Small cafés, airports and office lobbies want fresh coffee at hours when no barista is on duty. They need a robotic coffee barista station: the guest orders on a screen, and a robot arm makes the drink in full view and serves it over an open counter. One attendant refills it from behind. There is no fixed water supply or drain.

We are a specialist maker selling through dealers, who install and service the stations and sometimes fit tools of their own to the arm. It is a premium product; looks and uptime come before cost, though cost still counts. We build 100 a year. We have sheet-metal, welding, machining and assembly shops, and regular suppliers of castings, mouldings, rubber, joinery, coating and electronics.

Our dealers already service two appliances, which the station must carry: a coffee machine (306 wide, 607 deep, 670 high, 2,000 W) and an ice dispenser (257 × 555 × 588, 350 W). Milk must be kept cold. The station works indoors at 10 to 35 °C, among steam and spilt milk, and is wiped down daily.

| Need | Target or limit |
|---|---|
| Payload at the tool flange | 3 kg, besides our cup-handling tool |
| Tool flange | ISO 9409-1-50-4-M6 |
| Cup | 12 oz paper: rim 90 mm, base 59, height 110, nesting every 8 |
| Output | 40 drinks an hour |
| Drinks between refills | 35 |
| Footprint without order screen | 1,300 × 1,100 mm |
| Height | 1,800 mm |
| Mass, dry | 300 kg |
| Supply | one 230 V, 16 A socket; 3,500 W |
| Guests' safety | no fence; ISO/TS 15066; nothing moving passes the counter's front edge |
| Order screen | 12 inch, VESA 75; centre 1,100 to 1,400 mm above the floor |

## Design

**Four places for one cup**

A drink takes a cup through four places: cup store, ice, coffee, pickup. Side by side, the two appliances and a cup dispenser about 210 wide need roughly 800 mm, and the coffee machine is 607 deep. A counter of 1,130 × 950 takes them along the rear and leaves a strip of about 300 mm in front for the arm and the guest's cup.

I put the arm at the front right, 254 right of centre. In the middle it would be nearer the coffee spout, but it would split the counter. At the right, it leaves the rest of the front free for a 270 × 110 pickup plate. The farthest cup position is then the coffee spout, 482 across and 157 back: 507 mm from the base axis. Links of 280 and 265 reach it with room to choose the hand's direction.

How many axes? Four would carry an upright cup. But a four-axis arm with a vertical quill comes from above, where the spouts are. The coffee head overhangs by 115 mm, so the cup would hang on a long side bracket, and a dealer's tool could never tilt. Six axes let level fingers slide in under the spout. There are 162 mm between grille and spout; a 110 mm cup held 9 mm up leaves 43.

**Six joints from two sizes**

The worst case is the arm stretched level with 3 kg at the flange. From the shoulder the flange is then 280 + 265 + √(104² + 86.5²) = 680 mm away, so the payload alone asks 3 × 9.81 × 0.68 = 20 N m. With gripper and arm I estimate 65 N m. A full cup at the coffee spout needs about 35.

The large joint has a size 20 strain wave reducer, 100:1, for 64 N m mean, and a motor and board that give 105 at peak. The elbow takes the same joint: payload at 0.40 m is already 11.8 N m, more than the 10 that even a high-torque size 14 gives. The three wrist joints do use that one. Wrist pitch sees about 7.2 N m with gripper and payload, and the 7.8 of a plain size 14 would hold only a load centred within about 20 mm of the flange. Large joints throughout would save a set of parts, but each weighs some 1.6 kg more, and three of them at 0.55 to 0.65 m would add about 28 N m at the shoulder.

Each joint turns at up to 180°/s, which is 30 rpm × 100 = 3,000 rpm at a frameless 48 V motor. The controller holds the speed to 250 mm/s, so most of that is reserve. A spring-applied brake sits behind each motor. The large one holds 0.8 × 100 = 80 N m, above the 65 needed and below the 105 peak, so a dead arm gives way before its reducer does. Lifting it at the flange can take (80 + 65) / 0.68 = 213 N, too much to count on for someone caught; the brake release this calls for isn't in the model yet.

Every joint is hollow. A stainless centre tube turns with the output, carries the output's encoder ring to the rear and shields the cores, so the only cable that shows on the arm is the gripper's short lead. Both encoder hubs come off, and then the output member draws out to the front without breaking a bond.

At 300 housings a year of each size, a die-casting tool isn't worth its price. I sand-cast them in A356 round one core and machine the seats. The forearm is cast too, because its barrel and tube blend; the upper arm is a plain waisted tube, turned from 6061. The caps are moulded in PC-ABS, parting on a rim slanted at 26°, with a foam gasket squeezed from 1.5 to 1 mm. Shafts are turned from C45.

The arm must not stand on the worktop, which is 12 mm compact laminate on 15 mm plywood. A 15 mm steel plate is welded between two frame beams, and an aluminium riser brings it up through the counter. At 105 N m its four M8 screws on a 70 mm circle see 2 × 105 / (4 × 0.035) = 1,500 N, which is little for an M8.

**Letting go of exactly one cup**

The arm could pull a cup off the stack, but nested paper cups cling, and a squeezed one may bring its neighbour. Instead, four acetal scrolls hold the lowest rim. Their groove changes lead from 8 to 20 mm, so its flight enters between two rims and wedges them apart; one turn frees one cup. One belt keeps all four in step, and at 35 rpm a turn takes 1.7 s.

The cup falls through a short shroud into waiting fingers. A 0.3 N m gear motor drives a pinion of 6 mm pitch radius between two racks: 0.3 / 0.006 / 2 = 25 N a jaw. Each jaw runs on a size 9 guide and travels 15 mm. Sponge pads 5 mm thick take up the cup's taper, and a current limit spares the paper.

**A wet bay and a dry bay**

The cabinet is a welded frame of 40 × 40 × 2 tube with 1.5 mm steel skins. Self-supporting folded panels would save tube, but the arm, the counter and the castors all want hard points. The skins are screwed on from inside, so no screw shows in front.

A sheet divider parts the cabinet. On one side are the electrics on two rails and the arm controller. On the other are two 20 l canisters, pump, filter and milk cooler. The tanks slide out at the rear door once their valved couplings and plugs are off. The ice dispenser's hoses cross above the counter, so no hose enters the dry bay. Both floors are welded stainless trays.

Three stop buttons, one on each side and one behind, act through a safety relay. The controller ramps the arm down, then two contactors drop the 48 V and the brakes close. The gripper keeps its 24 V, so a hot cup isn't dropped. A mains failure cuts that too; unless the gearing proves to hold a full cup, the gripper needs a spring or a buffered supply.

The order screen could stand on the counter, but guests would then queue in front of the pickup plate. I give it a steel post of its own and tilt the screen 35° from upright. A 12 V supply in the cabinet feeds it. The lead runs down the post, through a groove under its foot and under a cover on the floor.

**Building and servicing**

The frame is welded and coated first, then gets castors, trays, electrics, counter and skins. Each joint is built on the bench as a module. The arm grows from the foot outward with the cores threaded through, and caps and gripper follow. Appliances are set on last. For service, the rear doors open on tanks and electrics, and a joint's board lies directly under its cap.

**Against the brief**

- Payload: met for moving, with 105 N m at peak against 65. As a long hold at full stretch it is missed by 1 or 2 N m against the shoulder reducer's mean rating. Wrist pitch stays within its 10 N m with the load's centre up to 95 mm beyond the flange ((10 − 7.2) / (3 × 9.81) = 0.095 m). Serving needs little more than half, but dealers may need all: the wrist must lose 0.4 kg (0.4 × 9.81 × 0.6 = 2.4 N m). That leaves the shoulder only about 1 N m by estimate, which a load centred some 35 mm beyond the flange uses up, so the lightened arm must be weighed and the shoulder's torque worked out again.
- Tool flange: met, with four M6 on 50 mm, boss 63, bore 31.5 and pin 6. Cup: sized for it; release to be tested with real stacks.
- Output: to be tested. Forty an hour gives 90 s a drink; about 3 m of travel at 250 mm/s takes 12, and the slow pass by the front edge adds to that.
- Refills: met for cups, and by estimate for water and milk. The dispenser has about 340 mm of stack, or 42 cups at 8 mm; some 17 usable litres give 0.49 l for each of 35 drinks. A full cup takes 0.355 of that, and rinsing must fit in the rest. At about 0.25 l of milk each, 35 large lattes need 8.8 l, and a 6 l cooler would be empty after 24. The 10 l cooler gives 0.29 l a drink; the 0.25 is a guess, to be checked with real recipes, like beans, ice and room for grounds, which aren't worked out yet. The grounds drawer and drip trays have to be emptied from the front, with the arm stopped.
- Cold milk: not shown. The cooler has a thermostat, but milk stands uncooled in the hose to the coffee machine; that hose needs cooling or flushing.
- Footprint: met, 1,146 × 989 over buttons and screw heads, with the mains cord behind that. Height: met, 1,627 at the cup tube; the arm stays lower on its taught path.
- Mass: met by estimate, 230 kg; weigh the first one.
- Supply: the single socket is met, since the cabinet feeds the order screen; an adapter would need a second one. Power isn't settled. With the arm at 18 A, 2,000 + 350 + 100 W for the appliances and (864 + 120 + 15) / 0.9 for arm, controls and screen would come to 3,560 W if all drew their full load at once, 60 too many. The controller therefore holds the arm to 16 A: 2,450 + (768 + 120 + 15) / 0.9 = 3,453 W, which is to be tested. The 47 W left are gone if the supplies' efficiency, a guess, is under 0.86; then the arm's limit must fall.
- Guests' safety: to be tested. The controller is set to stop at 50 N, but it infers contact from motor current and encoders; torque sensors would be surer and dearer. On the way to the ice, a link comes within an estimated 6 mm of the front edge, so the dealer checks the taught path on every station. The controller must also slow the arm there, enough to stop within the gap measured, which isn't set yet; a stopping test with the full payload gives the speed.
- Order screen: met, centre about 1,285. The stand weighs about 12 kg, and less than 20 N at the screen would tip it (118 N × 0.17 m / 1.29 m). Its two floor anchors are therefore compulsory.
- Splashes, steam and rooms at 35 °C: to be tested. A tray holds about 6 l, less than a tank, so a leak sensor has to stop the station early. It can't stop a split canister, so the tray must be deepened to hold a full one.
- Cost: not costed.

The first drive board must also prove that its sensor heads read both encoder rings, which lie close together.

The model that follows doesn't have the lighter wrist, the brake release, the deeper tray or a cooled or flushed milk hose yet. Next:

1. Lighten the wrist, add the brake release, deepen the tray, keep the milk in its hose cold, test the gripper's hold without power and do the stopping test for the front edge. All these hold up the station's release.
2. Work out the station's draw with the supplies' real efficiencies and measure it with the arm at 16 A, also before release.

design.py (build123d, millimetres) builds the pieces and their assembly, and ends with product, the parts list, where each made piece names the folder of its shop programs. Its other words: bodies: what moves as one, the first standing still; joins: how the copies of a body hold; joints: a tree, each at 0 in the pose drawn; stops: copies that meet at the end of a range; couples: gears, screws, belts and cables; cables: drawn only; order: each copy with the way it comes from, and how far; show: about six seconds of the product at work; beside: lies by the product; yearly: how many are made in a year; spec: the ratings, loads, sizes and flows of such a product; drives: what moves each axis; tools: tool points with their payload. Part 1 of 5:

FILE: design.py
"""Robotic coffee barista station: cabinet, six-axis arm with cup gripper, three appliances and an order pedestal."""

import math
from functools import cache
from types import SimpleNamespace

from build123d import *


# ---- Arm: axes and links
COUNTER = 930  # counter above the floor
ARM_X, ARM_Y = 254, -267
FOOT_H = 66  # counter to the seam of J1
UPPER_ARM, FOREARM = 280, 265
FOREARM_BACK = 43  # forearm's axis behind the seam of J3
LEAN, DROOP, SWING, ROLL = 11.2, 26.5, 9, 3

# ---- Joints. z runs from the seam at the output toward the cap, and the branch points along x.
LARGE = SimpleNamespace(
    name="Large", d=100, axis=68, length=128, branch=63.5, socket=90, band=10.5, link_screw=4, link_screws=8,
    cap_edge=8, cap_screw_r=43, cap_angles=(45, 135, 225, 315), slant_z=98,
    room=90, passage=(80, 74), passage_up=0,  # cored inside
    flange=95, flange_t=8, pcd=84, screws=12, body=74, depth=25.5, bore=21, hollow=26,  # reducer
    out_d=62, out_pcd=46, out_screw=4, out_grip=5, in_d=34, in_pcd=27.5, in_z=45.5,
    stator=70, stack=18, coil=5, rim=2, gap_d=51, rotor_bore=40,  # motor
    shoulder=20, journal=17, shaft_bore=13, bearing=26, wall_z=75.5, hub_l=16, rotor_screw=20,  # rotor shaft and rear bearing
    brake=64, brake_t=12, tube=12, tube_bore=10, tube_bearing=18, tube_bearing_w=4, harness=8, ring_bore=14,
    board=75, plug_r=28.5, plug_h=16.5, brake_plug_r=31, rise=41.5, core=2, lead=1.7, lead_hole=6.5)  # drive board with JST VH sockets, and the leads
SMALL = SimpleNamespace(
    name="Small", d=80, axis=50, length=106, branch=51.5, socket=72, band=8.5, link_screw=3, link_screws=6,
    cap_edge=10, cap_screw_r=33, cap_angles=(0, 120, 240), slant_z=75,
    room=71, passage=(62, 52), passage_up=3,  # cored inside; the passage lies toward the cap, where it evens out the wall
    flange=74, flange_t=7, pcd=64, screws=8, body=54, depth=26, bore=14, hollow=18,  # reducer
    out_d=45, out_pcd=34, out_screw=3, out_grip=6, in_d=27, in_pcd=20.5, in_z=46.5,
    stator=50, stack=8, coil=4, rim=1.6, gap_d=35, rotor_bore=26,  # motor
    shoulder=14, journal=12, shaft_bore=9, bearing=21, wall_z=64.5, hub_l=14.2, rotor_screw=18,  # rotor shaft and rear bearing
    brake=54, brake_t=10, tube=8, tube_bore=7, tube_bearing=12, tube_bearing_w=3.5, harness=5.5, ring_bore=11,
    board=64, plug_r=25, plug_h=9.8, brake_plug_r=25, rise=33.8, core=1.3, lead=1.4, lead_hole=5.5)  # drive board with JST XH sockets, and the leads
RATIO = 100
SLANT = 26  # of the seam between housing and cap
SEAM_GAP, SEAL_T, RUN_GAP = 2.5, 3, 0.5
SLIP_T = 0.5  # the foam seal, squeezed by a third, presses a slip ring on the housing
BAND_T, BAND_SLIT = 1, 0.6
CROTCH_R = 3
SPIGOT_L, LINK_SPIGOT = 12, 11.5  # a link's spigot stops short of the socket's floor
FIT, GLUE_GAP = 0.05, 0.04  # play on the diameter of spigots and of bonded seats
REDUCER_Z, OUTPUT_Z, PILOT_H = 14, -5, 2  # reducer's seat and output face
DECK_Z = -SEAM_GAP - SPIGOT_L  # outer face of an output flange
TUBE_Z, TUBE_STEP, TUBE_PLAY = -12, 1, 0.02  # centre tubes
CAN_FLANGE, CAN_WALL, CAN_PILOT_Z = 3, 6, 28  # motor housing
ROTOR_Z, COLLAR_L = 48.5, 2.5
BEARING_W, SHAFT_FLAT = 5, 0.5
BRAKE_PCD, BRAKE_GRIP, DISC_Z, DISC_FLOAT = 42, 6, 1.6, 0.6  # the brake's disc floats either way on its flat
PIN, PIN_IN, PIN_ANGLE = 3, 4, 202.5  # the dowel that clocks each output: pressed into the output member, a sliding fit in the reducer
LEAD_GROOVE, LEAD_FLOOR = 6, 0.6  # in the motor housing: the sleeved phase leads lie in it while the housing slides over them
MOTOR_RING, MOTOR_RING_BORE, OUTPUT_RING, RING_T, RING_TOP = 39, 34, 24, 1, 4.5  # encoder rings and their face above the brake
HUB_WALL, HUB_PILOT, HUB_THREAD, HUB_PITCH, HUB_RELIEF, HUB_LIP, HUB_PLAY = 3.5, 1.8, 3, 0.5, 0.9, 0.6, 0.03  # the rings' hubs
HUB_SCREW_Z, HUB_SCREWS, HUB_KEY_HOLE = 1.8, (150, 240), 1.5  # set screws of the output hub, and the holes for their key
TUBE_EDGE, GROMMET_D, GROMMET_LIP, BUSH_L, BUSH_FLANGE = 0.15, 14, 1, 4, 0.8  # rubber keeps the harness off both ends of a centre tube
BOARD_T, BOARD_HOLE, BOARD_PCD, BOARD_NOTCH, STANDOFF_H, STANDOFF_STUD = 1.6, 11, 47, 6, 6, 5
BRANCH_PLUG, TUBE_PLUG, MOTOR_PLUG, BRAKE_PLUG, BRAKE_PLUG_H = 61, 299, 180, 101, 8  # angles of the sockets on a board
LUG_D, LUG_L, CAP_PILOT, CAP_SPOT, CAP_GRIP = 9, 11, 6, 3, 7  # seats of the cap screws
CAP_WALL, CAP_DRAFT, CAP_BEAD, CAP_WELL = 2.2, 0.75, 3, 6.2
GASKET_T, GASKET_W, GASKET_SET = 1.5, 3, 1  # foam: free, wide and squeezed

# ---- Foot, links and tool end
FOOT_D, FOOT_NECK, FOOT_RIM, FOOT_FLANGE, FOOT_PCD = 130, 99, 11, 14, 110
FOOT_ROOM, DOWEL_OFF, DOWEL_SPAN = 88, 10, 110
DOWEL, DOWEL_IN, DOWEL_OUT, DOWEL_PLAY = 5, 6, 4, 0.03
UPPER_WAIST, UPPER_BORE = 84, 77
FORE_ROOT, FORE_WAIST, FORE_END, FORE_BORE = 74, 66, 79, 58
ELBOW_L, ELBOW_END, ELBOW_FLOOR, ELBOW_WALL, ELBOW_SCREW_R, ELBOW_COVER_T = 90, 92, -13, 5, 39, 7
TOOL_D, TOOL_HOUSING_L, TOOL_PLATE_T = 79, 24, 6
TOOL_ROOM, TOOL_FLOOR, TOOL_PCD = 62, -13, 70.5
ISO_BOSS, ISO_BOSS_H, ISO_BORE, ISO_PCD, ISO_PIN = 63, 6.5, 31.5, 50, 6  # ISO 9409-1-50-4-M6
KEY_W, KEY_H, KEY_Z, KEY_ANGLE = 18, 26, -14.5, 90
KEY_HOLE, KEY_HOLE_Z, KEY_HOLE_ANGLE = 3, -18, 112  # for the key's leads
TOOL_IO, TOOL_IO_R = (8, 16, 7), 25  # reads the key
TOOL_SOCKET_Z, TOOL_SOCKET_ANGLE, SOCKET_COLLAR, SOCKET_NOSE, PLUG_L, PLUG_TAIL = -17.5, 308, 2, 6, 11, 11  # M8 socket to IEC 61076-2-104 on the far side
TOOL_PIN_ANGLE, FLANGE_PIN_ANGLE = 180, -30  # one dowel, as housing and flange see it
FUSE, FUSE_R = (9, 24, 10), 34  # holder of the wrist's fuse, behind the elbow cover

# ---- Gripper. z runs from the flange face toward the cup, x is the way of the near jaw, y is up.
GRIP_D, GRIP_L, GRIP_COVER_T = 78, 21, 2
GRIP_ROOM, GRIP_POCKET, GRIP_FLOOR, GRIP_PCD, GRIP_SPIGOT = 66, (47, 58.5, 3), 6, 72, 4
LEAD_SLOT, LEAD_SLOT_ANGLE = 6, 157  # way out for the motor's lead, sealed with silicone
SERVO_D, SERVO_L, SERVO_Z, SERVO_SCREWS, SERVO_SHAFT = 28, 23, 3, 20, 4
MODULE, PINION_TEETH, PINION_HUB, PINION_HUB_L, BACKLASH = 0.5, 24, 10, 7, 0.05
PINION_R = MODULE * PINION_TEETH / 2
RAIL_Y, RAIL_L, RAIL_W, RAIL_T, RAIL_HOLES, RAIL_SEAT, RAIL_H = 18.5, 45, 9, 6.5, (-10, 10), 3, 10  # MGN9C guides: the carriage stays whole on its rail
BLOCK_L, BLOCK_W, BLOCK_HOLES, RAIL_GROOVE = 28.9, 20, (10, 15), 0.5
RACK_L, RACK_T, RACK_LIP, RACK_PAD, RACK_PAD_H, JAW_SCREWS = 26, 5, 1.5, 7, 3.2, (-9, 5)
GROOVE = (RAIL_L + 5, RAIL_W + 2 * FIT, 2.6)
RAIL_Z = GRIP_FLOOR - RAIL_GROOVE
RACK_Z = RAIL_Z + RAIL_H
JAW_Z = RACK_Z + RACK_T + RACK_PAD_H
STROKE = 15  # of each jaw
JAW_GAP, JAW_T, JAW_BASE, JAW_BASE_W, JAW_END, GUSSET_END, GUSSET_TOP = 3, 6, 6, 8, 89, 52, 6
FINGER_Y, FINGER_H, FINGER_T, FINGER_START, FINGER_SCREWS = -23, 22, 8, 41, (61, 81)
CUP_Z, FINGER_R, FINGER_WALL, FINGER_WRAP, PAD_T, PAD_START = 139, 40, 6, 125, 5, 20

# ---- Cabinet
WIDTH, DEPTH, CORNER = 1130, 950, 120
TOP_T, TOP_EDGE, BACKER_T, BACKER_INSET = 12, 1, 15, 8
SKIN_T, SKIN_BOTTOM, SKIN_GAP = 1.5, 35, 1
EDGE_BREAK = 0.3  # brushed onto the cut edges that a hand meets, before bending and coating
BACKER_Z = COUNTER - TOP_T - BACKER_T
SKIN_TOP = BACKER_Z - SKIN_GAP
LIGHT_Z, LIGHT_H, LIGHT_T = 907, 7, 6
LAMP_ANGLE, LAMP_Z, LAMP_HOLE = 38, 862, 8.2
PICKUP, PICKUP_AT, PICKUP_SUNK = (270, 110), (-4, -340), 1.2
PICKUP_SPOT, SENSOR_D, SENSOR_COLLAR, SENSOR_SUNK = (-100, -345), 12, 15, 1.7  # where the cup is set down, over a sensor that looks up, flush with the plate
FLANGE_W, FLANGE_SHORT, REAR_FLAT = 80, 6, 20
SKIN_LAP, SIDE_FLANGE_L = 12, 650  # the front skin's straight ends, and the side skins' flanges
UPRIGHT_T, JOINT_STRIP_W, HINGE_POST_W = 2, 28, 22  # channels from rail to rail behind the skins' upright edges
TUBE, TUBE_WALL, TUBE_R = 40, 2, 3  # frame
POST_X, POST_Y = 500, 410
FRAME_BOTTOM, FRAME_TOP = SKIN_BOTTOM + SKIN_T, SKIN_TOP - SKIN_T
LONG_HOLES, SIDE_HOLES, BEAM_HOLES = (-330, -70, 70, 330), (-190, 0, 190), (-340, 340)
PILOT, PASS, HEAD_ROOM = 3.4, 5, 14  # holes for the 4.2 tapping screws
ARM_PLATE, ARM_PLATE_T, ARM_HOLE, RISER_PCD = 180, 15, 36, 70
BEAMS_X = (-250, ARM_X - (ARM_PLATE + TUBE) / 2, ARM_X + (ARM_PLATE + TUBE) / 2)
CASTOR_AT, CASTOR_HOLES, CASTOR_PLATE, CASTOR_PLATE_T = (410, 320), 58, 140, 8  # a wheel sweeps 65 of the 70 to the rails
TRAY_Z = FRAME_BOTTOM + TUBE + CASTOR_PLATE_T
TRAY, TRAY_X, TRAY_RIM, TRAY_T = (464, 770), 241, 20, 1
RUNNER, RUNNER_WALL, RUNNER_L, RUNNER_SPAN = 20, 1, 470, 80  # the tanks slide out on these, over the tray's rim
SHELF_W, SHELF_T, SHELF_RIM, SHELF_Y, SHELF_Z, SHELF_WAY, SHELF_HOLE = 486, 1.5, 15, 45, 510, (-110, 215), 70  # for the milk cooler; it ends short of the tanks' caps
DIVIDER_T, DIVIDER_W = 2, 760
PANEL_W, PANEL_LIP, DOOR_T, DOOR_GAP, DOOR_SEAM = 200, 14, 14, 2, 0.5  # rear panel and doors
DOOR_X0, DOOR_X1 = PANEL_W / 2 + DOOR_GAP, WIDTH / 2 - CORNER - REAR_FLAT - DOOR_GAP
DOOR_H, MID_Z = SKIN_TOP - SKIN_BOTTOM - 2 * DOOR_GAP, (SKIN_TOP + SKIN_BOTTOM) / 2
HINGE_D, HINGE_L, HINGE_LEAF, HINGE_T, HINGE_SCREW_X, HINGE_UP = 9, 50, 20, 2, 13, 320
FRAME_LEAF_SCREWS, DOOR_LEAF_SCREWS, LOCK_X, DOOR_SWING = 36, 14, 126, 185
FAN, FAN_T, FAN_HOLES, VENT_UP = 120, 25, 105, 270
STOP_AT, ISOLATOR_AT, GLAND_AT = (45, 800), (45, 680), (45, 170)  # x and z on the rear panel
SIDE_STOP, RESET_AT = (-270, 790), (-165, 790)  # y and z on the sides: a stop sunk in each near its front corner, the reset on the left
DISH_D, DISH_DEPTH, DISH_T, DISH_RIM, DISH_PCD = 90, 40, 1.5, 120, 107
DIN_Z, DIN_L, DIN_SCREWS = (690, 440), 500, (-240, 0, 240)  # EN 60715 rails
DIN_UNITS = {  # width, height, depth; y and z on the divider
    "Residual-current breaker": ((36, 85, 70), 210, DIN_Z[0]), "Circuit breaker": ((36, 85, 70), 165, DIN_Z[0]), "I/O module": ((72, 90, 60), 0, DIN_Z[0]),
    "Safety relay": ((45, 100, 115), -68, DIN_Z[0]), "Contactor": ((36, 80, 85), -125, DIN_Z[0]), "Supply 24 V": ((40, 125, 113), 200, DIN_Z[1]),
    "Supply 48 V": ((110, 125, 150), 110, DIN_Z[1]), "Earth block": ((12, 70, 45), 26, DIN_Z[1]), "Computer": ((55, 150, 120), -30, DIN_Z[1]), "Router": ((45, 110, 85), -120, DIN_Z[1]),
    "Arm fuse": ((8, 70, 55), 230, DIN_Z[1]), "Supply 12 V": ((35, 90, 55), -180, DIN_Z[1])}
DIN_STEP, WIRING_X = 42, 190
PUMP, FILTER, FILTER_HEAD, FILTER_NECK = (60, 150), (85, 300), 40, (30, 15)  # across and long
CONTROLLER_AT, COOLER_AT, FRESH_AT, WASTE_AT, LEAK_AT = (350, 0), (-300, SHELF_Y), (-344, 145), (-192, 145), (-60, 200)  # the tanks side by side at the door
PUMP_AT, FILTER_AT, WET_SCREWS = (150, 760), (340, 760), 60  # y and z on the divider: the filter hangs just inside the door
CASTOR_TRAIL, CASTOR_WHEEL_Z = 45, 25
CONTROLLER, COOLER, TANK = (180, 245, 90), (230, 470, 330), (148, 480, 315)
COOLER_FEET, COOLER_DOOR_T, COOLER_GAP, COOLER_WALL, COOLER_R = 6, 37, 3, 30, 10
TANK_WALL, NECK_D, NECK_H, NECK_Y, NECK_PITCH, TANK_CAP_T, FLOAT_LOW, FLOAT_HIGH = 2.5, 60, 20, 185, 6, 8, 320, 75  # DIN 61 neck
DRAIN_BORE, DRAIN_SPIGOT, DRAIN_HOSE, SUCTION_TUBE, FEED_TUBE = 12, 14, 18, 8, 6  # drain hose 14 x 18 goes over spigots, pressure tube into push-in fittings
PORT_Y, PORT_H, PORT_KEY, COUPLING_D, COUPLING_H, COUPLING_NOSE, SPIGOT_GRIP = 19, 12, 3, 22, 22, 34, 16  # quick couplings on the caps
SERVICE_HOLE, COFFEE_WAY, CUPS_WAY, ICE_WAY = 40, (80, 370), (20, 100), (0, 330)  # ways for cables and hoses
ICE_HOSE_WAY, ICE_HOSE_Z, ICE_FALL = (-46, 250), 80, 20  # the ice dispenser's hoses fall across the counter and go down in the wet bay
ICE_DRAIN_Y, ICE_FEED_Y, COFFEE_DRAIN_Y = 8, -11, 9  # off the middle of their ways
SLEEVE_WALL, SLEEVE_UP, SLEEVE_HOLE = 1.8, 8, SERVICE_HOLE + 0.4
DIVIDER_WAY, LIGHT_ANGLE, INLET_Z = (320, 800), -20, 20
REAR_EARTH, DIVIDER_EARTH, DOOR_EARTH_X = (-30, 630), (320, 600), 330  # M6 earth studs, welded on inside and masked
STUD_L, DOOR_STUD_L, LUG_T, EARTH_NUT_H = 25, 12, 0.8, 5.2  # each lug has a lock washer and a nut of its own

# ---- Coffee machine. Origin: the middle of the body's front, on the counter.
COFFEE_AT, COFFEE = (-228, -45), (304, 490, 514)
COFFEE_HEAD, COFFEE_HEAD_Z, COFFEE_TRIM = 115, 315, 10
COFFEE_SCREEN, COFFEE_SCREEN_Z = (270, 141), 416
COFFEE_SPOUT, WATER_SPOUT_X = (91, 85, 69), -83
COFFEE_TRAY_Z, COFFEE_TRAY_H, COFFEE_DRAWER = 62, 22, (245, 56)
HOPPER_W, HOPPER_H, HOPPER_X, HOPPER_GAP, HOPPER_Y, BEAN_L, POWDER_L = 134, 156, 7, 5, 10, 252, 192
FOOT_PAD, FOOT_SUNK, FOOT_IN = 26, 2, 13  # feet of the appliances, in their locators
PANEL_SEAM, PANEL_SEAM_DEPTH = 2, 1  # between the panels of the appliances

# ---- Ice dispenser. Origin as for the coffee machine.
ICE_AT, ICE, ICE_FEET = (285, 25), (257, 440, 588), 12
ICE_HEAD, ICE_HEAD_Z, ICE_WINDOW, ICE_WINDOW_Z = 95, (394, 577), (124, 43), 485
ICE_CHUTE, ICE_NOZZLE = (104, 90, 64), (46, 46, 42)
ICE_TRAY_Z, ICE_TRAY_H, ICE_SUMP, ICE_SUMP_Z = 115, 27, (206, 166), 40

# ---- Cup dispenser. Origin as for the coffee machine.
CUPS_AT, CUPS_W, CUPS_BACK, CUPS_FRONT = (51, 45), 202, 150, 130
CUPS_T, COLUMN_H, CUPS_TOP, STACK_Y, HEAD_W = 1.5, 321, 400, -65, 208
LEDGE_Z, LEDGE_T, LEDGE_LIP, LEDGE_R = 75, 3, 21, 3.5
SENSOR_Z, DOTS_Z, DOTS_X = 157, 237, (-87, -34, 34, 87)
CUP_TUBE, CUP_TUBE_WALL, SHROUD_L, SOCKET_D, SOCKET_H, LID_D, LID_H, CUPS_H = 110, 2, 64, 118, 11, 118, 13, 697
COLUMN_FOOT, COLUMN_SCREWS, BACK_SCREWS, HEAD_SCREWS = 28, (30, 120), (90, 270), (-70, 70)
FOLD_PLAY, STRIP_W, STRIP_T, STRIP_Z = 1.4, 24, 2, (50, 300)  # play between folded and coated pieces; the strips that take the back's screws
HEAD_POSTS = ((-67, -25), (67, -25))  # on the separator plate: the head's front rests on them
CUP_BORE, SOCKET_PCD, SOCKET_FLOOR = 94, 104, 6  # passes cups with a 90 mm rim
SCROLL_AT, SCROLL_D, SCROLL_ROOT, SCROLL_L, SCROLL_LEAD, SCROLL_GROOVE, SCROLL_SHAFT = 40, 28, 22, 28, 8, 6, 8
STRIP_LEAD, SCROLL_KNEE, SCROLL_KNEE_Z = 20, 210, -10  # from this angle and height of its floor the groove falls steeply
DECK, DECK_Y, DECK_T, DECK_POSTS, DECK_POST_H = (150, 190), 35, 6, (130, 160), 30  # separator plate
SEPARATOR_Z = COLUMN_H + CUPS_T + DECK_POST_H
PULLEY_TEETH, PULLEY_OD, BELT_PITCH, BELT_L, BELT_W = 30, 18.6, 2, 480, 6  # GT2
BELT_T, IDLER_D, IDLER_H, IDLER_SPACER = 0.7, 18, 9, 8  # two idlers on the belt's back give each scroll 90 degrees of wrap, 7.5 teeth
IDLER_OFF = (PULLEY_OD + IDLER_D) / 2 + BELT_T
IDLERS = [(way * IDLER_OFF, SCROLL_AT + IDLER_OFF) for way in (-1, 1)]
BELT_ARCS = 1.5 * PULLEY_TEETH * BELT_PITCH + math.pi * (IDLER_OFF - PULLEY_TEETH * BELT_PITCH / (2 * math.pi))
CUP_MOTOR_Y = SCROLL_AT + IDLER_OFF + (BELT_L - BELT_ARCS - 8 * SCROLL_AT + 2 * IDLER_OFF) / 2
CUP_MOTOR_D, CUP_MOTOR_OFF, CUP_MOTOR_PCD, BELT_SET = 37, 7, 31, 3  # the motor slides to tighten the belt
SCROLL_SHAFT_L, SCROLL_FLAT, SCROLL_FLAT_Z = 24, SCROLL_SHAFT / 2 - SHAFT_FLAT, 8.5
BLUNT_W, BLUNT_H, BLUNT_ARC, BLUNT_STARTS = 6, 1.5, 45, (SCROLL_KNEE + 130, SCROLL_KNEE + 5)  # cuts that take the feather edges off the flight, above and below

# ---- Pedestal. Origin: the middle of its foot, on the floor.
PEDESTAL_AT, PLINTH, PLINTH_R = (882, -8), (322, 356, 8), 50
PLINTH_EDGE = 0.5
COLUMN, COLUMN_Y, COLUMN_TOP = (65, 30), -8, 1195
POST_LID_T, POST_LID_HOLE = 2, 12
SCREEN_LEAD_AT, SCREEN_LEAD_WAY, SCREEN_LEAD_Z = (542, PEDESTAL_AT[1] + COLUMN_Y), (6, 5), 2  # the screen's lead leaves the cabinet here, through the right skin's flange; width and height of its way along the floor
ANCHORS = ((0, 50), (0, 120))  # behind the post, for two M8 anchors in the floor
BRACKET_W, BRACKET_T, BRACKET_Z, BRACKET_KNEE, BRACKET_L, TILT = 88, 3, 1158, 1207, 130, 35
SCREEN, SCREEN_BORDER, PANE_GAP, VESA = (273, 158, 20), 5, 1, 75

# ---- Fasteners
PITCH = {2: 0.4, 2.5: 0.45, 3: 0.5, 4: 0.7, 5: 0.8, 6: 1, 8: 1.25}
CLEAR = {2: 2.4, 2.5: 2.9, 3: 3.4, 4: 4.5, 6: 6.6, 8: 9}
COUNTERBORE = {2: 4.2, 3: 6, 4: 8, 6: 10.5, 8: 15}
HEAD = {2: 3.8, 2.5: 4.5, 3: 5.5, 4: 7, 5: 8.5, 6: 10, 8: 13}
KEY = {2: 1.5, 2.5: 2, 3: 2.5, 4: 3, 5: 4, 6: 5, 8: 6}

UP = (Align.CENTER, Align.CENTER, Align.MIN)
DOWN = (Align.CENTER, Align.CENTER, Align.MAX)
BEHIND = (Align.CENTER, Align.MIN, Align.MIN)
BEFORE = (Align.CENTER, Align.MAX, Align.MIN)
CUT = Mode.SUBTRACT


def sin(angle):
    return math.sin(math.radians(angle))


def cos(angle):
    return math.cos(math.radians(angle))


def tan(angle):
    return math.tan(math.radians(angle))


def polar(r, angle, z=0):
    return Vector(r * cos(angle), r * sin(angle), z)


for j in (LARGE, SMALL):
    j.can = j.body + 4  # pilot of the motor housing
    j.stack_z = ROTOR_Z + 2
    j.lead_z = j.stack_z + j.stack + (j.lead_hole + 0.5) / 2
    j.brake_z = j.wall_z + CAN_WALL
    j.brake_top = j.brake_z + j.brake_t
    j.shaft_end, j.tube_end = j.brake_top - 0.2, j.brake_top + RING_TOP - HUB_LIP
    j.thread, j.thread_z = j.journal - 1, j.shaft_end - HUB_THREAD  # the motor hub's thread and shoulder
    j.hub_z, j.ring_z = j.thread_z - HUB_PILOT, j.brake_top + RING_TOP - RING_T
    j.groove_r = j.stator / 2 - j.rim + 0.6 + LEAD_FLOOR + LEAD_GROOVE / 2
    j.board_z = j.brake_top + STANDOFF_H
    j.pin = polar(j.out_pcd / 2, PIN_ANGLE, OUTPUT_Z)
    j.link_at, j.link_r = j.band / 2, j.d / 2 - BAND_T - 0.3  # heads of the link screws: from the branch's face, and from its axis
    j.cap_seats = [polar(j.cap_screw_r, a, j.slant_z + j.cap_screw_r * cos(a) * tan(SLANT)) for a in j.cap_angles]


# ---------------------------------------------------------------- shared features


def profile(*corners):
    """Half section for a revolve about z: corners (r, z), or (r, z, chamfer)."""
    points = []
    for k, corner in enumerate(corners):
        here = Vector(corner[:2])
        sides = (corners[k - 1], corners[(k + 1) % len(corners)])
        points += [here + (Vector(s[:2]) - here).normalized() * corner[2] for s in sides] if len(corner) == 3 else [here]
    return Plane.XZ * Face(Wire.make_polygon(points))


def ring(outer, inner, z0, z1):
    return profile((inner / 2, z0), (outer / 2, z0), (outer / 2, z1), (inner / 2, z1))


def tapped(d, depth):
    """A blind thread at the current locations, over a tap drill that goes two pitches deeper."""
    Cylinder(d / 2, depth, align=DOWN, mode=CUT)
    Cylinder(round(d - PITCH[d], 2) / 2, depth + 2 * PITCH[d], align=DOWN, mode=CUT)


def reamed(d, depth):
    """A blind dowel hole at the current locations, over its drilled pilot."""
    Cylinder(d / 2, depth, align=DOWN, mode=CUT)
    Cylinder(round(d - 0.2, 1) / 2, depth + 0.6, align=DOWN, mode=CUT)


def bored(d, sunk, depth):
    """A counterbored screw hole at the current locations."""
    Cylinder(CLEAR[d] / 2, depth, align=DOWN, mode=CUT)
    Cylinder(COUNTERBORE[d] / 2, sunk, align=DOWN, mode=CUT)


def sunk(d, depth):
    """A countersunk screw hole for ISO 10642 at the current locations."""
    Cylinder(CLEAR[d] / 2, depth, align=DOWN, mode=CUT)
    with Locations((0, 0, 0.5)):
        Cone(CLEAR[d] / 2, 1.12 * d + 0.5, 1.12 * d + 0.5 - CLEAR[d] / 2, align=DOWN, mode=CUT)


def around(r, count, z=0, start=0):
    return [Pos(polar(r, start + 360 * k / count, z)) for k in range(count)]


def radial(r, count, z=0):
    """Places on a cylinder about z, looking outward, half a step off x."""
    return [Rot(0, 0, 360 * (k + 0.5) / count) * Pos(r, 0, z) * Rot(0, 90, 0) for k in range(count)]


FLIP = Rot(180, 0, 0)
ALONG_X = Rot(0, 90, 0)


# ---------------------------------------------------------------- standard parts


def hex_socket(key, top, depth):
    with BuildSketch(Plane.XY.offset(top)) as socket:
        RegularPolygon(key / 2, 6, major_radius=False)
    extrude(socket.sketch, amount=-depth, mode=CUT)


@cache
def make_cap_screw(d, length):
    with BuildPart() as screw:
        revolve(profile((0, -length), (d / 2, -length, d / 10), (d / 2, 0), (HEAD[d] / 2, 0), (HEAD[d] / 2, d, d / 12), (0, d)), Axis.Z)
        hex_socket(KEY[d], d, 0.55 * d)
    return screw.part


@cache
def make_sunk_screw(d, length):
    with BuildPart() as screw:
        revolve(profile((0, -length), (d / 2, -length, d / 10), (d / 2, -0.62 * d), (1.12 * d, 0), (0, 0)), Axis.Z)
        hex_socket(0.65 * d, 0, 0.44 * d)
    return screw.part


@cache
def make_tapping_screw(length):
    with BuildPart() as screw:
        revolve(profile((0, -length), (0.4, -length), (2.1, 3.4 - length), (2.1, 0), (4, 0), (4, 2), (2.6, 3.5), (0, 3.5)), Axis.Z)
        with Locations((0, 0, 3.5), Pos(0, 0, 3.5) * Rot(0, 0, 90)):
            Box(4.2, 0.9, 2, align=DOWN, mode=CUT)
    return screw.part


@cache
def make_set_screw(d, length):
    with BuildPart() as screw:
        revolve(profile((0, -length), (d / 2, -length, d / 6), (d / 2, 0), (0, 0)), Axis.Z)
        hex_socket(d / 2, 0, d / 2)
    return screw.part


@cache
def make_dowel(d, length):
    with BuildPart() as dowel:
        revolve(profile((0, 0), (d / 2, 0, 0.5), (d / 2, length, 0.5), (0, length)), Axis.Z)
    return dowel.part


@cache
def make_standoff(height, stud=0):
    """M3, 5.5 across flats; tapped right through if it has no stud."""
    with BuildPart() as standoff:
        with BuildSketch():
            RegularPolygon(2.75, 6, major_radius=False)
        extrude(amount=height)
        if stud:
            Cylinder(1.5, stud, align=DOWN)
        with Locations((0, 0, height)):
            Cylinder(1.5, min(height - 1, 8) if stud else height, align=DOWN, mode=CUT)
    return standoff.part


@cache
def make_bearing_ring(bore, outside, width, inner):
    race = bore + 0.32 * (outside - bore)
    with BuildPart() as part:
        revolve(ring(race, bore, 0, width) if inner else ring(outside, race + 0.2, 0, width), Axis.Z)
    return part.part


# ---------------------------------------------------------------- joints: bought parts, each drawn where it lies in its joint


def flange_holes(j, z):
    return around(j.pcd / 2, j.screws, z, 180 / j.screws)


def make_reducer_housing(j):
    """Circular spline and the outer ring of the crossed roller bearing."""
    face, top, back = REDUCER_Z - j.flange_t, OUTPUT_Z + PILOT_H + 0.5, REDUCER_Z + j.depth
    with BuildPart() as case:
        revolve(profile((j.out_d / 2 + 0.45, top), (j.body / 2, top, 0.8), (j.body / 2, face), (j.flange / 2, face), (j.flange / 2, REDUCER_Z), (j.body / 2, REDUCER_Z),
                        (j.body / 2, back, 0.8), (j.hollow / 2 + 0.45, back), (j.hollow / 2 + 0.45, REDUCER_Z - 2), (j.out_d / 2 + 0.45, REDUCER_Z - 2)), Axis.Z)
        with Locations(flange_holes(j, REDUCER_Z)):
            Cylinder(1.75, j.flange_t, align=DOWN, mode=CUT)
    return case.part


def make_reducer_output(j):
    """Flexspline on the inner ring of the crossed roller bearing."""
    with BuildPart() as disc:
        revolve(profile((j.hollow / 2 + 0.45, OUTPUT_Z), (j.out_d / 2, OUTPUT_Z, 0.5), (j.out_d / 2, REDUCER_Z - 2.3), (j.hollow / 2 + 0.45, REDUCER_Z - 2.3)), Axis.Z)
        with Locations(around(j.out_pcd / 2, 8, OUTPUT_Z)):
            Cylinder(j.out_screw / 2, 1.5 * j.out_screw + 1, align=UP, mode=CUT)
        with Locations(j.pin):
            Cylinder((PIN + DOWEL_PLAY) / 2, PIN_IN + 0.5, align=UP, mode=CUT)
    return disc.part


def make_reducer_input(j):
    """Hollow shaft of the wave generator."""
    step = REDUCER_Z + j.depth + 0.4
    with BuildPart() as shaft:
        revolve(profile((j.bore / 2, OUTPUT_Z - 1), (j.hollow / 2, OUTPUT_Z - 1, 0.5), (j.hollow / 2, step), (j.in_d / 2, step), (j.in_d / 2, j.in_z, 0.3), (j.bore / 2, j.in_z)), Axis.Z)
        with Locations(around(j.in_pcd / 2, 6, j.in_z)):
            Cylinder(1.5, 5, align=DOWN, mode=CUT)
    return shaft.part


def make_stator(j):
    with BuildPart() as stack:
        revolve(ring(j.stator, j.gap_d, j.stack_z, j.stack_z + j.stack), Axis.Z)
        with Locations((0, 0, j.stack_z)), PolarLocations(j.gap_d / 2, 18):
            Box(2.4, 1.2, j.stack, align=UP, mode=CUT)  # slot mouths
    return stack.part


def make_windings(j):
    outer, inner = j.stator / 2 - j.rim, j.gap_d / 2 + 1.3
    with BuildPart() as coils:
        for root, way in ((j.stack_z, -1), (j.stack_z + j.stack, 1)):
            end = root + way * j.coil
            revolve(profile((inner, root), (outer, root), (outer, end, 1.2), (inner, end, 1.2)), Axis.Z)
            with Locations((0, 0, end)), PolarLocations((outer + inner) / 2, 18):
                Box(outer - inner + 2, 0.9, j.coil * 1.5, mode=CUT)  # between the coils
    return coils.part


def make_rotor(j):
    outer = j.gap_d / 2 - 0.6
    with BuildPart() as rotor:
        revolve(ring(2 * outer, j.rotor_bore, ROTOR_Z, ROTOR_Z + j.stack + 4), Axis.Z)
        with Locations((0, 0, ROTOR_Z)), PolarLocations(outer, 20):
            Box(4, 0.5, j.stack + 4, align=UP, mode=CUT)  # between the magnets
    return rotor.part


def make_brake(j):
    """Flange, three sleeves, armature and coil body of a thin spring-applied brake."""
    z = j.brake_z
    with BuildPart() as brake:
        revolve(ring(j.brake, j.bearing + 4, z, z + 1.5), Axis.Z)
        with Locations(around(BRAKE_PCD / 2, 3, z, 60)):
            Cylinder(2.6, 5, align=UP)
        revolve(profile((j.journal / 2 + 4.5, z + 4), (j.brake / 2, z + 4), (j.brake / 2, j.brake_top, 0.5), (j.journal / 2 + 4.5, j.brake_top)), Axis.Z)
        with Locations(around(BRAKE_PCD / 2, 3, j.brake_top, 60)):
            bored(3, j.brake_t - BRAKE_GRIP, j.brake_t)
        with Locations(around(BOARD_PCD / 2, 3, j.brake_top)):
            Cylinder(1.5, STANDOFF_STUD + 0.7, align=DOWN, mode=CUT)
    return brake.part


def make_brake_disc(j):
    z, hub, top = j.brake_z + DISC_Z, j.journal / 2 + HUB_WALL, j.hub_z - DISC_FLOAT
    with BuildPart() as disc:
        revolve(profile((0, z), (BRAKE_PCD / 2 - 3.2, z), (BRAKE_PCD / 2 - 3.2, z + 2.3), (hub, z + 2.3), (hub, top), (0, top)), Axis.Z)
        with BuildSketch(Plane.XY.offset(z)):  # D bore
            Circle(j.journal / 2)
            with Locations((j.journal / 2 - SHAFT_FLAT + 0.02, 0)):
                Rectangle(2, j.journal, align=(Align.MIN, Align.CENTER), mode=CUT)
        extrude(amount=j.brake_t, mode=CUT)
    return disc.part


def make_motor_ring(j):
    with BuildPart() as part:
        revolve(ring(MOTOR_RING, MOTOR_RING_BORE, j.ring_z, j.ring_z + RING_T), Axis.Z)
    return part.part


def make_output_ring(j):
    with BuildPart() as part:
        revolve(ring(OUTPUT_RING, j.ring_bore, j.ring_z, j.ring_z + RING_T), Axis.Z)
    return part.part


def make_board_grommet(j):
    """Grips the cores in the board's hole, and is narrower than the tube below it."""
    return make_grommet(BOARD_HOLE, j.harness, GROMMET_D, GROMMET_LIP, BOARD_T)


def make_harness_bush(j):
    """Grips the cores where they leave the output, so that they twist along the tube and rub on no edge. Its flange lies on z = 0."""
    sleeve, flange = (j.tube_bore - GLUE_GAP) / 2, j.tube_bore / 2 + 1.5
    with BuildPart() as bush:
        revolve(profile((j.harness / 2, -BUSH_FLANGE, 0.4), (flange, -BUSH_FLANGE), (flange, 0), (sleeve, 0), (sleeve, BUSH_L, 0.3), (j.harness / 2, BUSH_L)), Axis.Z)
    return bush.part


# ---------------------------------------------------------------- joints: made parts


def slant(j, lift=0):
    """The plane in which housing and cap meet."""
    return Plane((0, 0, j.slant_z), x_dir=(cos(SLANT), 0, sin(SLANT)), z_dir=(-sin(SLANT), 0, cos(SLANT))).offset(lift)


def branch_place(j):
    """On the branch's face: z points out of it, x toward the cap."""
    return Plane((j.branch, 0, j.axis), x_dir=(0, 0, 1), z_dir=(1, 0, 0)).location


@cache
def housing_outside(d, axis, length, branch):
    """Barrel and branch, blended."""
    with BuildPart() as body:
        Cylinder(d / 2, length, align=UP, rotation=(0, 0, 180))
        with Locations(Pos(0, 0, axis) * ALONG_X):
            Cylinder(d / 2 - 0.5, branch, align=UP, rotation=(0, 0, 180))
        fillet([e for e in body.edges() if e.geom_type not in (GeomType.LINE, GeomType.CIRCLE)], CROTCH_R)
    return body.part


def housing_room(j):
    """What the core leaves free: the motor room, less the lugs of the cap screws, and the passage into the branch."""
    with BuildPart() as room:
        revolve(profile((0, CAN_PILOT_Z), (j.can / 2 + 2, CAN_PILOT_Z), (j.room / 2, CAN_PILOT_Z + 4), (j.room / 2, j.length), (0, j.length)), Axis.Z)
        with BuildSketch(Plane.YZ):
            with Locations((0, j.axis + j.passage_up)):
                Ellipse(j.passage[0] / 2, j.passage[1] / 2)
        extrude(amount=j.branch)
        for seat, angle in zip(j.cap_seats, j.cap_angles):
            with BuildSketch(Plane.XY.offset(seat.Z - LUG_L)):
                SlotCenterPoint(polar(j.cap_screw_r + 2, angle), polar(j.cap_screw_r, angle), LUG_D)
            extrude(amount=j.length, mode=CUT)
    return room.part


def housing(j):
    seat, recess = REDUCER_Z + CAN_FLANGE, j.flange / 2 + 0.2
    with BuildPart() as part:
        add(housing_outside(j.d, j.axis, j.length, j.branch))
        split(bisect_by=slant(j), keep=Keep.BOTTOM)
        add(housing_room(j), mode=CUT)
        revolve(profile((0, 0), (recess + 0.4, 0), (recess, 0.4), (recess, seat), (j.can / 2, seat, 0.4), (j.can / 2, j.length), (0, j.length)), Axis.Z, mode=CUT)  # the bore clears the cast lugs too
        with Locations([p * FLIP for p in flange_holes(j, seat)]):
            tapped(3, 7)
        with Locations(branch_place(j)):
            Cylinder(j.socket / 2, SPIGOT_L, align=DOWN, mode=CUT)
            Cone(j.socket / 2, j.socket / 2 + 0.5, 0.5, align=DOWN, mode=CUT)
        with BuildSketch(branch_place(j)):  # seat of the cover band
            Circle(j.d / 2 + 1)
            Circle(j.d / 2 - BAND_T, mode=CUT)
        extrude(amount=-j.band, mode=CUT)
        with Locations([branch_place(j) * p for p in radial(j.link_r, j.link_screws, -j.link_at)]):
            sunk(j.link_screw, 5)
        with Locations([s - Vector(0, 0, CAP_SPOT) for s in j.cap_seats]):
            Cylinder(CAP_PILOT / 2 + 0.2, 8, align=UP, mode=CUT)
            Cylinder(1.5, LUG_L - CAP_SPOT, align=DOWN, mode=CUT)
    return part.part


def cap_form(j, wall=0):
    """The cap's dome down to below its rim: the outside, or with wall the inside."""
    low = j.slant_z - j.d / 2 * tan(SLANT) - 5
    height = j.length - wall - low
    with BuildPart() as dome:
        with Locations((0, 0, low)):
            Cone(j.d / 2 + 0.3 - wall, j.d / 2 + 0.3 - wall - height * tan(CAP_DRAFT), height, align=UP)
        fillet(dome.edges().sort_by(Axis.Z)[-1], j.cap_edge - wall)
    return dome.part


def cap_bosses(j):
    """Screw wells seen from inside, tied to the wall."""
    with BuildPart() as bosses:
        for seat, angle in zip(j.cap_seats, j.cap_angles):
            with BuildSketch(Plane.XY.offset(seat.Z - 4)):
                SlotCenterPoint(polar(j.cap_screw_r + 1.5, angle), polar(j.cap_screw_r, angle), LUG_D - 0.4)
            extrude(amount=j.length - seat.Z + 4, taper=-0.5)
    return bosses.part


def cap_wells(j):
    with BuildPart() as wells:
        for seat in j.cap_seats:
            floor = seat.Z - CAP_SPOT + CAP_GRIP
            with Locations((seat.X, seat.Y, floor)):
                Cone(CAP_WELL / 2, CAP_WELL / 2 + (j.length - floor) * tan(0.5), j.length - floor, align=UP)
                Cone(1.6, 1.7, CAP_GRIP, align=DOWN)
    return wells.part


def cap(j):
    with BuildPart() as bead:
        Cone(j.d / 2 + 2, j.d / 2 + 2 - j.length * tan(CAP_DRAFT), j.length, align=UP)
        split(bisect_by=slant(j, GASKET_SET + CAP_BEAD), keep=Keep.BOTTOM)
    with BuildPart() as part:
        add(cap_form(j))
        add(bead.part)
        add(cap_form(j, CAP_WALL) - cap_bosses(j), mode=CUT)
        split(bisect_by=slant(j, GASKET_SET), keep=Keep.TOP)
        with Locations([s - Vector(0, 0, CAP_SPOT) for s in j.cap_seats]):  # pilots
            Cone(CAP_PILOT / 2 - 0.05, CAP_PILOT / 2 + 0.05, 7, align=UP)
        add(cap_wells(j), mode=CUT)
    return part.part


def gasket(j):
    with BuildPart() as part:
        with BuildSketch():
            Ellipse(j.d / 2 / cos(SLANT), j.d / 2)
            Ellipse((j.d / 2 - GASKET_W) / cos(SLANT), j.d / 2 - GASKET_W, mode=CUT)
        extrude(amount=GASKET_T)
    return part.part


def seal(j, t=SEAL_T):
    with BuildPart() as part:
        revolve(ring(j.d - 0.4, j.socket, 0, t), Axis.Z)
    return part.part


def band(j):
    """A split ring that springs over the link screws."""
    with BuildPart() as part:
        revolve(ring(j.d, j.d - 2 * BAND_T, 0, j.band - 0.2), Axis.Z, revolution_arc=360 - math.degrees(2 * BAND_SLIT / j.d))
    return part.part


def motor_housing(j):
    """Carries stator, rear bearing and brake, and is clamped under the reducer's flange."""
    seat, step, stack_end = REDUCER_Z + CAN_FLANGE, REDUCER_Z + j.depth + 1, j.stack_z + j.stack
    stator, coils, lip = j.stator / 2 + GLUE_GAP / 2, j.stator / 2 - j.rim + 0.6, j.bearing / 2 - 1.5
    pilot, spigot, boss, race = (j.can - FIT) / 2, (j.body + FIT) / 2, j.bearing / 2 + 2 - FIT, (j.bearing + GLUE_GAP) / 2
    with BuildPart() as part:
        revolve(profile((spigot, REDUCER_Z, 0.3), (j.flange / 2, REDUCER_Z, 0.3), (j.flange / 2, seat), (pilot, seat), (pilot, step + 2), (pilot - 1, step + 4),
                        (pilot - 1, j.brake_z, 0.5), (boss, j.brake_z), (boss, j.brake_z + 1.2, 0.3), (lip, j.brake_z + 1.2), (lip, j.wall_z + BEARING_W + 0.4),
                        (race, j.wall_z + BEARING_W + 0.4), (race, j.wall_z, 0.3), (coils, j.wall_z), (coils, stack_end), (stator, stack_end),
                        (stator, step, 0.5), (spigot, step)), Axis.Z)
        with Locations(flange_holes(j, seat)):
            Cylinder(CLEAR[3] / 2, CAN_FLANGE, align=DOWN, mode=CUT)
        with Locations(around(BRAKE_PCD / 2, 3, j.brake_z, 60)):
            Cylinder(1.5, CAN_WALL, align=DOWN, mode=CUT)
        with Locations(Rot(0, 0, MOTOR_PLUG) * Pos(pilot, 0, j.lead_z) * ALONG_X):
            Cylinder(j.lead_hole / 2, 7, align=DOWN, mode=CUT)
        with BuildSketch(Plane.XY.offset(j.lead_z)):
            SlotCenterPoint(polar(j.groove_r + 2, MOTOR_PLUG), polar(j.groove_r, MOTOR_PLUG), LEAD_GROOVE)
        extrude(amount=j.brake_z - j.lead_z, mode=CUT)
    return part.part


def rotor_shaft(j):
    """Joins the reducer's input to rotor, rear bearing, brake disc and motor hub, and holds the centre tube's bearing; in a small joint its hub lifts the screws' heads clear of the rotor."""
    start, hub_end = j.in_z - COLLAR_L, j.in_z + j.hub_l
    recess, collar, hub, journal = (j.in_d + FIT) / 2, j.rotor_bore / 2 + 3, (j.rotor_bore - GLUE_GAP) / 2, (j.journal - GLUE_GAP) / 2
    relief, race, race_end = j.thread / 2 - 0.7 * HUB_PITCH, (j.tube_bearing + GLUE_GAP) / 2, j.in_z + j.tube_bearing_w + 0.1
    with BuildPart() as part:
        revolve(profile((recess, start, 0.3), (collar, start, 0.3), (collar, ROTOR_Z), (hub, ROTOR_Z), (hub, hub_end, 0.3), (j.shoulder / 2, hub_end),
                        (j.shoulder / 2, j.wall_z), (journal, j.wall_z), (journal, j.thread_z, 0.1), (relief, j.thread_z), (relief, j.thread_z + HUB_RELIEF),
                        (j.thread / 2, j.thread_z + HUB_RELIEF), (j.thread / 2, j.shaft_end, 0.3), (j.shaft_bore / 2, j.shaft_end), (j.shaft_bore / 2, race_end + 0.5),
                        (race - 1, race_end + 0.5), (race - 1, race_end), (race, race_end), (race, j.in_z, 0.3), (recess, j.in_z)), Axis.Z)
        with Locations(around(j.in_pcd / 2, 6, hub_end)):
            Cylinder(CLEAR[3] / 2, j.hub_l, align=DOWN, mode=CUT)
        with Locations((j.journal / 2 - SHAFT_FLAT, 0, j.brake_z + DISC_Z - DISC_FLOAT)):  # flat for the brake disc
            Box(2, j.journal, j.thread_z - j.brake_z - DISC_Z + DISC_FLOAT, align=(Align.MIN, Align.CENTER, Align.MIN), mode=CUT)
    return part.part


def centre_tube(j):
    """Brings the output's angle to the rear encoder, and shields the cables; its bearing slides up to its shoulder."""
    bore, seat, stock, shoulder = j.tube_bore / 2, (j.tube - TUBE_PLAY) / 2, j.tube / 2 + TUBE_STEP, j.in_z + 0.1
    with BuildPart() as part:
        revolve(profile((bore, TUBE_Z, TUBE_EDGE), (seat, TUBE_Z, TUBE_EDGE), (seat, OUTPUT_Z), (stock, OUTPUT_Z), (stock, shoulder, TUBE_STEP / 2), (seat, shoulder),
                        (seat, j.tube_end, TUBE_EDGE), (bore, j.tube_end, TUBE_EDGE)), Axis.Z)
    return part.part


def hub_ways(j, r):
    """Places in line with the output hub's set screws, looking outward."""
    return [Rot(0, 0, a) * Pos(r, 0, j.brake_top + HUB_SCREW_Z) * ALONG_X for a in HUB_SCREWS]

def motor_hub(j):
    """Carries the motor's encoder ring. It is centred on the journal and screwed up to the shaft's shoulder; a hook spanner in its two holes takes it off."""
    boss, pilot, rim, spigot = j.journal / 2 + HUB_WALL, j.journal / 2, MOTOR_RING / 2, (MOTOR_RING_BORE - GLUE_GAP) / 2
    room, step, low, top = j.tube / 2 + HUB_WALL + 0.5, OUTPUT_RING / 2 + 1, j.brake_top + 0.5, j.brake_top + RING_TOP
    with BuildPart() as hub:
        revolve(profile((pilot, j.hub_z, 0.2), (boss, j.hub_z, 0.3), (boss, low), (rim, low), (rim, j.ring_z), (spigot, j.ring_z), (spigot, top, 0.2), (step, top), (step, j.ring_z - 0.5),
                        (room, j.ring_z - 0.5), (room, j.shaft_end), (j.thread / 2, j.shaft_end), (j.thread / 2, j.thread_z), (pilot, j.thread_z)), Axis.Z)
        with Locations(hub_ways(j, rim)):
            Cylinder(HUB_KEY_HOLE / 2, rim - room + 0.5, align=DOWN, mode=CUT)
    return hub.part


def output_hub(j):
    """Carries the output's encoder ring. Its lip seats on the tube's end and two set screws hold it; without it, tube and output member draw out to the front."""
    boss, seat, spigot, low, top = j.tube / 2 + HUB_WALL, (j.tube + HUB_PLAY) / 2, (j.ring_bore - GLUE_GAP) / 2, j.brake_top + 0.3, j.brake_top + RING_TOP
    with BuildPart() as hub:
        revolve(profile((seat, low, 0.2), (boss, low), (boss, j.ring_z), (spigot, j.ring_z), (spigot, top, 0.2), (j.tube_bore / 2, top, 0.3), (j.tube_bore / 2, j.tube_end), (seat, j.tube_end)), Axis.Z)
        with Locations(hub_ways(j, boss)):
            Cylinder(1, HUB_WALL + 0.5, align=DOWN, mode=CUT)
    return hub.part


def output_seat(j, floor):
    """Cuts what every piece on a reducer's output has: pilot, seat of the centre tube, cable hole, dowel hole and eight screw holes."""
    clear, pilot, tube = j.body / 2 + 1, (j.out_d + FIT) / 2, (j.tube + GLUE_GAP) / 2
    revolve(profile((0, 0), (clear, 0), (clear, OUTPUT_Z + PILOT_H), (pilot, OUTPUT_Z + PILOT_H, 0.4), (pilot, OUTPUT_Z), (j.hollow / 2 + 1, OUTPUT_Z), (j.hollow / 2 + 1, OUTPUT_Z - 1.5),
                    (tube, OUTPUT_Z - 1.5, 0.3), (tube, TUBE_Z), (j.tube_bore / 2, TUBE_Z), (j.tube_bore / 2, floor), (0, floor)), Axis.Z, mode=CUT)
    with Locations([p * FLIP for p in around(j.out_pcd / 2, 8, floor)]):
        bored(j.out_screw, OUTPUT_Z - j.out_grip - floor, OUTPUT_Z - floor)
    with Locations(j.pin):
        reamed(PIN, PIN_IN)


def output_flange(j):
    """Spigot on a reducer's output, for the next housing's branch."""
    r = (j.socket - FIT) / 2
    with BuildPart() as part:
        revolve(profile((0, DECK_Z), (r, DECK_Z, 0.6), (r, -RUN_GAP, 0.3), (0, -RUN_GAP)), Axis.Z)
        output_seat(j, DECK_Z)
        with Locations(radial(r, j.link_screws, -SEAM_GAP - j.link_at)):
            tapped(j.link_screw, 8)
    return part.part


def make_large_housing():
    return housing(LARGE)


def make_small_housing():
    return housing(SMALL)


def make_large_cap():
    return cap(LARGE)


def make_small_cap():
    return cap(SMALL)


def make_large_cap_gasket():
    return gasket(LARGE)


def make_small_cap_gasket():
    return gasket(SMALL)


def make_large_seal():
    return seal(LARGE)


def make_small_seal():
    return seal(SMALL)


def make_large_slip_ring():
    return seal(LARGE, SLIP_T)


def make_small_slip_ring():
    return seal(SMALL, SLIP_T)


def make_large_band():
    return band(LARGE)


def make_small_band():
    return band(SMALL)


def make_large_motor_housing():
    return motor_housing(LARGE)


def make_small_motor_housing():
    return motor_housing(SMALL)


def make_large_rotor_shaft():
    return rotor_shaft(LARGE)


def make_small_rotor_shaft():
    return rotor_shaft(SMALL)


def make_large_centre_tube():
    return centre_tube(LARGE)


def make_small_centre_tube():
    return centre_tube(SMALL)


def make_large_motor_hub():
    return motor_hub(LARGE)


def make_small_motor_hub():
    return motor_hub(SMALL)


def make_large_output_hub():
    return output_hub(LARGE)


def make_small_output_hub():
    return output_hub(SMALL)


def make_large_output_flange():
    return output_flange(LARGE)


def make_small_output_flange():
    return output_flange(SMALL)


def drive_board(j):
    """The small one is notched for the housing's lugs."""
    with BuildPart() as board:
        with BuildSketch():
            Circle(j.board / 2)
            if j is SMALL:
                with PolarLocations(j.cap_screw_r, 3):
                    Circle(BOARD_NOTCH, mode=CUT)
            Circle(BOARD_HOLE / 2, mode=CUT)
            with PolarLocations(BOARD_PCD / 2, 3):
                Circle(1.6, mode=CUT)
        extrude(amount=BOARD_T)
    return board.part


def make_large_drive_board():
    return drive_board(LARGE)


def make_small_drive_board():
    return drive_board(SMALL)


# ---------------------------------------------------------------- foot, links and tool end

FOOT_DOWELS = [(-DOWEL_OFF, -DOWEL_SPAN / 2), (-DOWEL_OFF, DOWEL_SPAN / 2)]


def make_foot():
    rim, neck, step = FOOT_D / 2, FOOT_NECK / 2, (LARGE.socket - FIT) / 2
    with BuildPart() as foot:
        with BuildSketch(Plane.XZ):
            with BuildLine():
                Polyline((rim - 1.5, FOOT_RIM + 1.5 - FOOT_H), (rim, FOOT_RIM - FOOT_H), (rim, 0.5 - FOOT_H), (rim - 0.5, -FOOT_H), (FOOT_ROOM / 2, -FOOT_H), (FOOT_ROOM / 2, DECK_Z),
                         (0, DECK_Z), (0, -RUN_GAP), (step, -RUN_GAP), (step, -SEAM_GAP), (neck, -SEAM_GAP), (neck, -20))
                TangentArc((neck, -20), (rim - 1.5, FOOT_RIM + 1.5 - FOOT_H), tangent=(0, -1))
            make_face()
        revolve(axis=Axis.Z)
        output_seat(LARGE, DECK_Z)
        with Locations(around(FOOT_PCD / 2, 4, 0, 45)):
            bored(6, FOOT_H - FOOT_FLANGE, FOOT_H)
        with Locations(Pos(*FOOT_DOWELS[0], -FOOT_H) * FLIP):  # a dowel hole and a slot
            reamed(DOWEL + DOWEL_PLAY, DOWEL_OUT + 0.5)
        with BuildSketch(Plane.XY.offset(-FOOT_H)):
            with Locations(FOOT_DOWELS[1]):
                SlotCenterToCenter(2, DOWEL + DOWEL_PLAY, rotation=90)
        extrude(amount=DOWEL_OUT + 0.5, mode=CUT)
    return foot.part


def link_tube(j, start, end, root, waist, tip):
    """Half section of a waisted tube along z, with a spigot for a branch at its far end."""
    r = (j.socket - FIT) / 2
    with BuildSketch(Plane.XZ) as section:
        with BuildLine():
            ThreePointArc((root / 2, start), (waist / 2, (start + end) / 2), (tip / 2, end))
            Polyline((tip / 2, end), (r, end), (r, end + LINK_SPIGOT - 0.6), (r - 0.6, end + LINK_SPIGOT), (0, end + LINK_SPIGOT), (0, start), (root / 2, start))
        make_face()
    return section.sketch


def make_upper_arm():
    half, r = UPPER_ARM / 2 - LARGE.branch, (LARGE.socket - FIT) / 2
    with BuildPart() as tube:
        revolve(link_tube(LARGE, -half, half, LARGE.d - 0.4, UPPER_WAIST, LARGE.d - 0.4), Axis.Z)
        revolve(profile((0, -half), (r, -half), (r, -half - LINK_SPIGOT, 0.6), (0, -half - LINK_SPIGOT)), Axis.Z)
        Cylinder(UPPER_BORE / 2, UPPER_ARM, mode=CUT)
        with Locations([p for way in (-1, 1) for p in radial(r, LARGE.link_screws, way * (half + LARGE.link_at))]):
            Cylinder(LARGE.link_screw / 2, 8, align=DOWN, mode=CUT)
    return tube.part


FORE_AXIS = Plane((0, 0, -FOREARM_BACK), x_dir=(0, 0, -1), z_dir=(1, 0, 0)).location
FORE_SHOULDER = FOREARM - SMALL.branch


@cache
def forearm_outside():
    """The elbow's barrel, blended into the waisted tube."""
    with BuildPart() as tube:
        revolve(link_tube(SMALL, 25, FORE_SHOULDER, FORE_ROOT + 2, FORE_WAIST, FORE_END), Axis.Z)
    with BuildPart() as body:
        with BuildSketch(Plane.XZ.rotated((0, 0, 180))):
            with BuildLine():
                Polyline((ELBOW_END / 2, -ELBOW_L), (0, -ELBOW_L), (0, -SEAM_GAP), (LARGE.d / 2, -SEAM_GAP))
                TangentArc((LARGE.d / 2, -SEAM_GAP), (ELBOW_END / 2, -ELBOW_L), tangent=(0, -1))
            make_face()
        revolve(axis=Axis.Z)
        add(FORE_AXIS * tube.part)
        fillet([e for e in body.edges() if e.geom_type not in (GeomType.LINE, GeomType.CIRCLE)], CROTCH_R)
    return body.part


def forearm_room():
    """What the core leaves free."""
    with BuildPart() as room:
        revolve(profile((0, ELBOW_FLOOR), (LARGE.d / 2 - ELBOW_WALL - 1, ELBOW_FLOOR, 3), (ELBOW_END / 2 - ELBOW_WALL, -ELBOW_L), (0, -ELBOW_L)), Axis.Z)
        with BuildSketch(Plane.XY.offset(-ELBOW_L)):
            with PolarLocations(ELBOW_SCREW_R + 2, 4, 45):
                SlotCenterToCenter(4, LUG_D)
        extrude(amount=LUG_L + 3, mode=CUT)
        with Locations(FORE_AXIS):
            Cylinder(FORE_BORE / 2, FOREARM, align=UP)
    return room.part


def make_forearm():
    with BuildPart() as arm:
        add(forearm_outside())
        with Locations((0, 0, -SEAM_GAP)):
            Cylinder((LARGE.socket - FIT) / 2, SEAM_GAP - RUN_GAP, align=UP)
        add(forearm_room(), mode=CUT)
        output_seat(LARGE, ELBOW_FLOOR)
        with Locations([p * FLIP for p in around(ELBOW_SCREW_R, 4, -ELBOW_L, 45)]):
            tapped(3, 8)
        with Locations([FORE_AXIS * p for p in radial((SMALL.socket - FIT) / 2, SMALL.link_screws, FORE_SHOULDER + SMALL.link_at)]):
            Cylinder(SMALL.link_screw / 2, 8, align=DOWN, mode=CUT)
    return arm.part


def make_elbow_cover():
    """Closes the back of the elbow."""
    with BuildPart() as cover:
        Cylinder(ELBOW_END / 2, ELBOW_COVER_T, align=UP)
        fillet(cover.edges().sort_by(Axis.Z)[-1], 3)
        Cylinder(ELBOW_SCREW_R - 5, ELBOW_COVER_T - 2.5, align=UP, mode=CUT)
        with Locations(around(ELBOW_SCREW_R, 4, ELBOW_COVER_T, 45)):
            bored(3, 3.5, ELBOW_COVER_T)
    return cover.part


KEY_WAY = Rot(0, 0, KEY_HOLE_ANGLE) * Pos(TOOL_D / 2, 0, KEY_HOLE_Z) * ALONG_X
TOOL_SOCKET = Rot(0, 0, TOOL_SOCKET_ANGLE) * Pos(TOOL_D / 2, 0, TOOL_SOCKET_Z) * ALONG_X
TOOL_PIN = polar(TOOL_PCD / 2, TOOL_PIN_ANGLE, -TOOL_HOUSING_L)
FLANGE_PIN = polar(TOOL_PCD / 2, FLANGE_PIN_ANGLE, -ISO_BOSS_H)


def make_tool_housing():
    step = (SMALL.socket - FIT) / 2
    with BuildPart() as part:
        revolve(profile((0, -RUN_GAP), (step, -RUN_GAP), (step, -SEAM_GAP), (TOOL_D / 2, -SEAM_GAP), (TOOL_D / 2, -TOOL_HOUSING_L), (TOOL_ROOM / 2, -TOOL_HOUSING_L, 0.4),
                        (TOOL_ROOM / 2, TOOL_FLOOR), (0, TOOL_FLOOR)), Axis.Z)
        output_seat(SMALL, TOOL_FLOOR)
        with Locations([p * FLIP for p in around(TOOL_PCD / 2, 6, -TOOL_HOUSING_L, 30)]):
            tapped(3, 8.5)
        with Locations(KEY_WAY):
            Cylinder(KEY_HOLE / 2, 10, align=DOWN, mode=CUT)
        with Locations(TOOL_SOCKET):
            Cylinder(4, 10, align=DOWN, mode=CUT)
        with Locations(Pos(TOOL_PIN) * FLIP):
            reamed(PIN, PIN_IN)
    return part.part
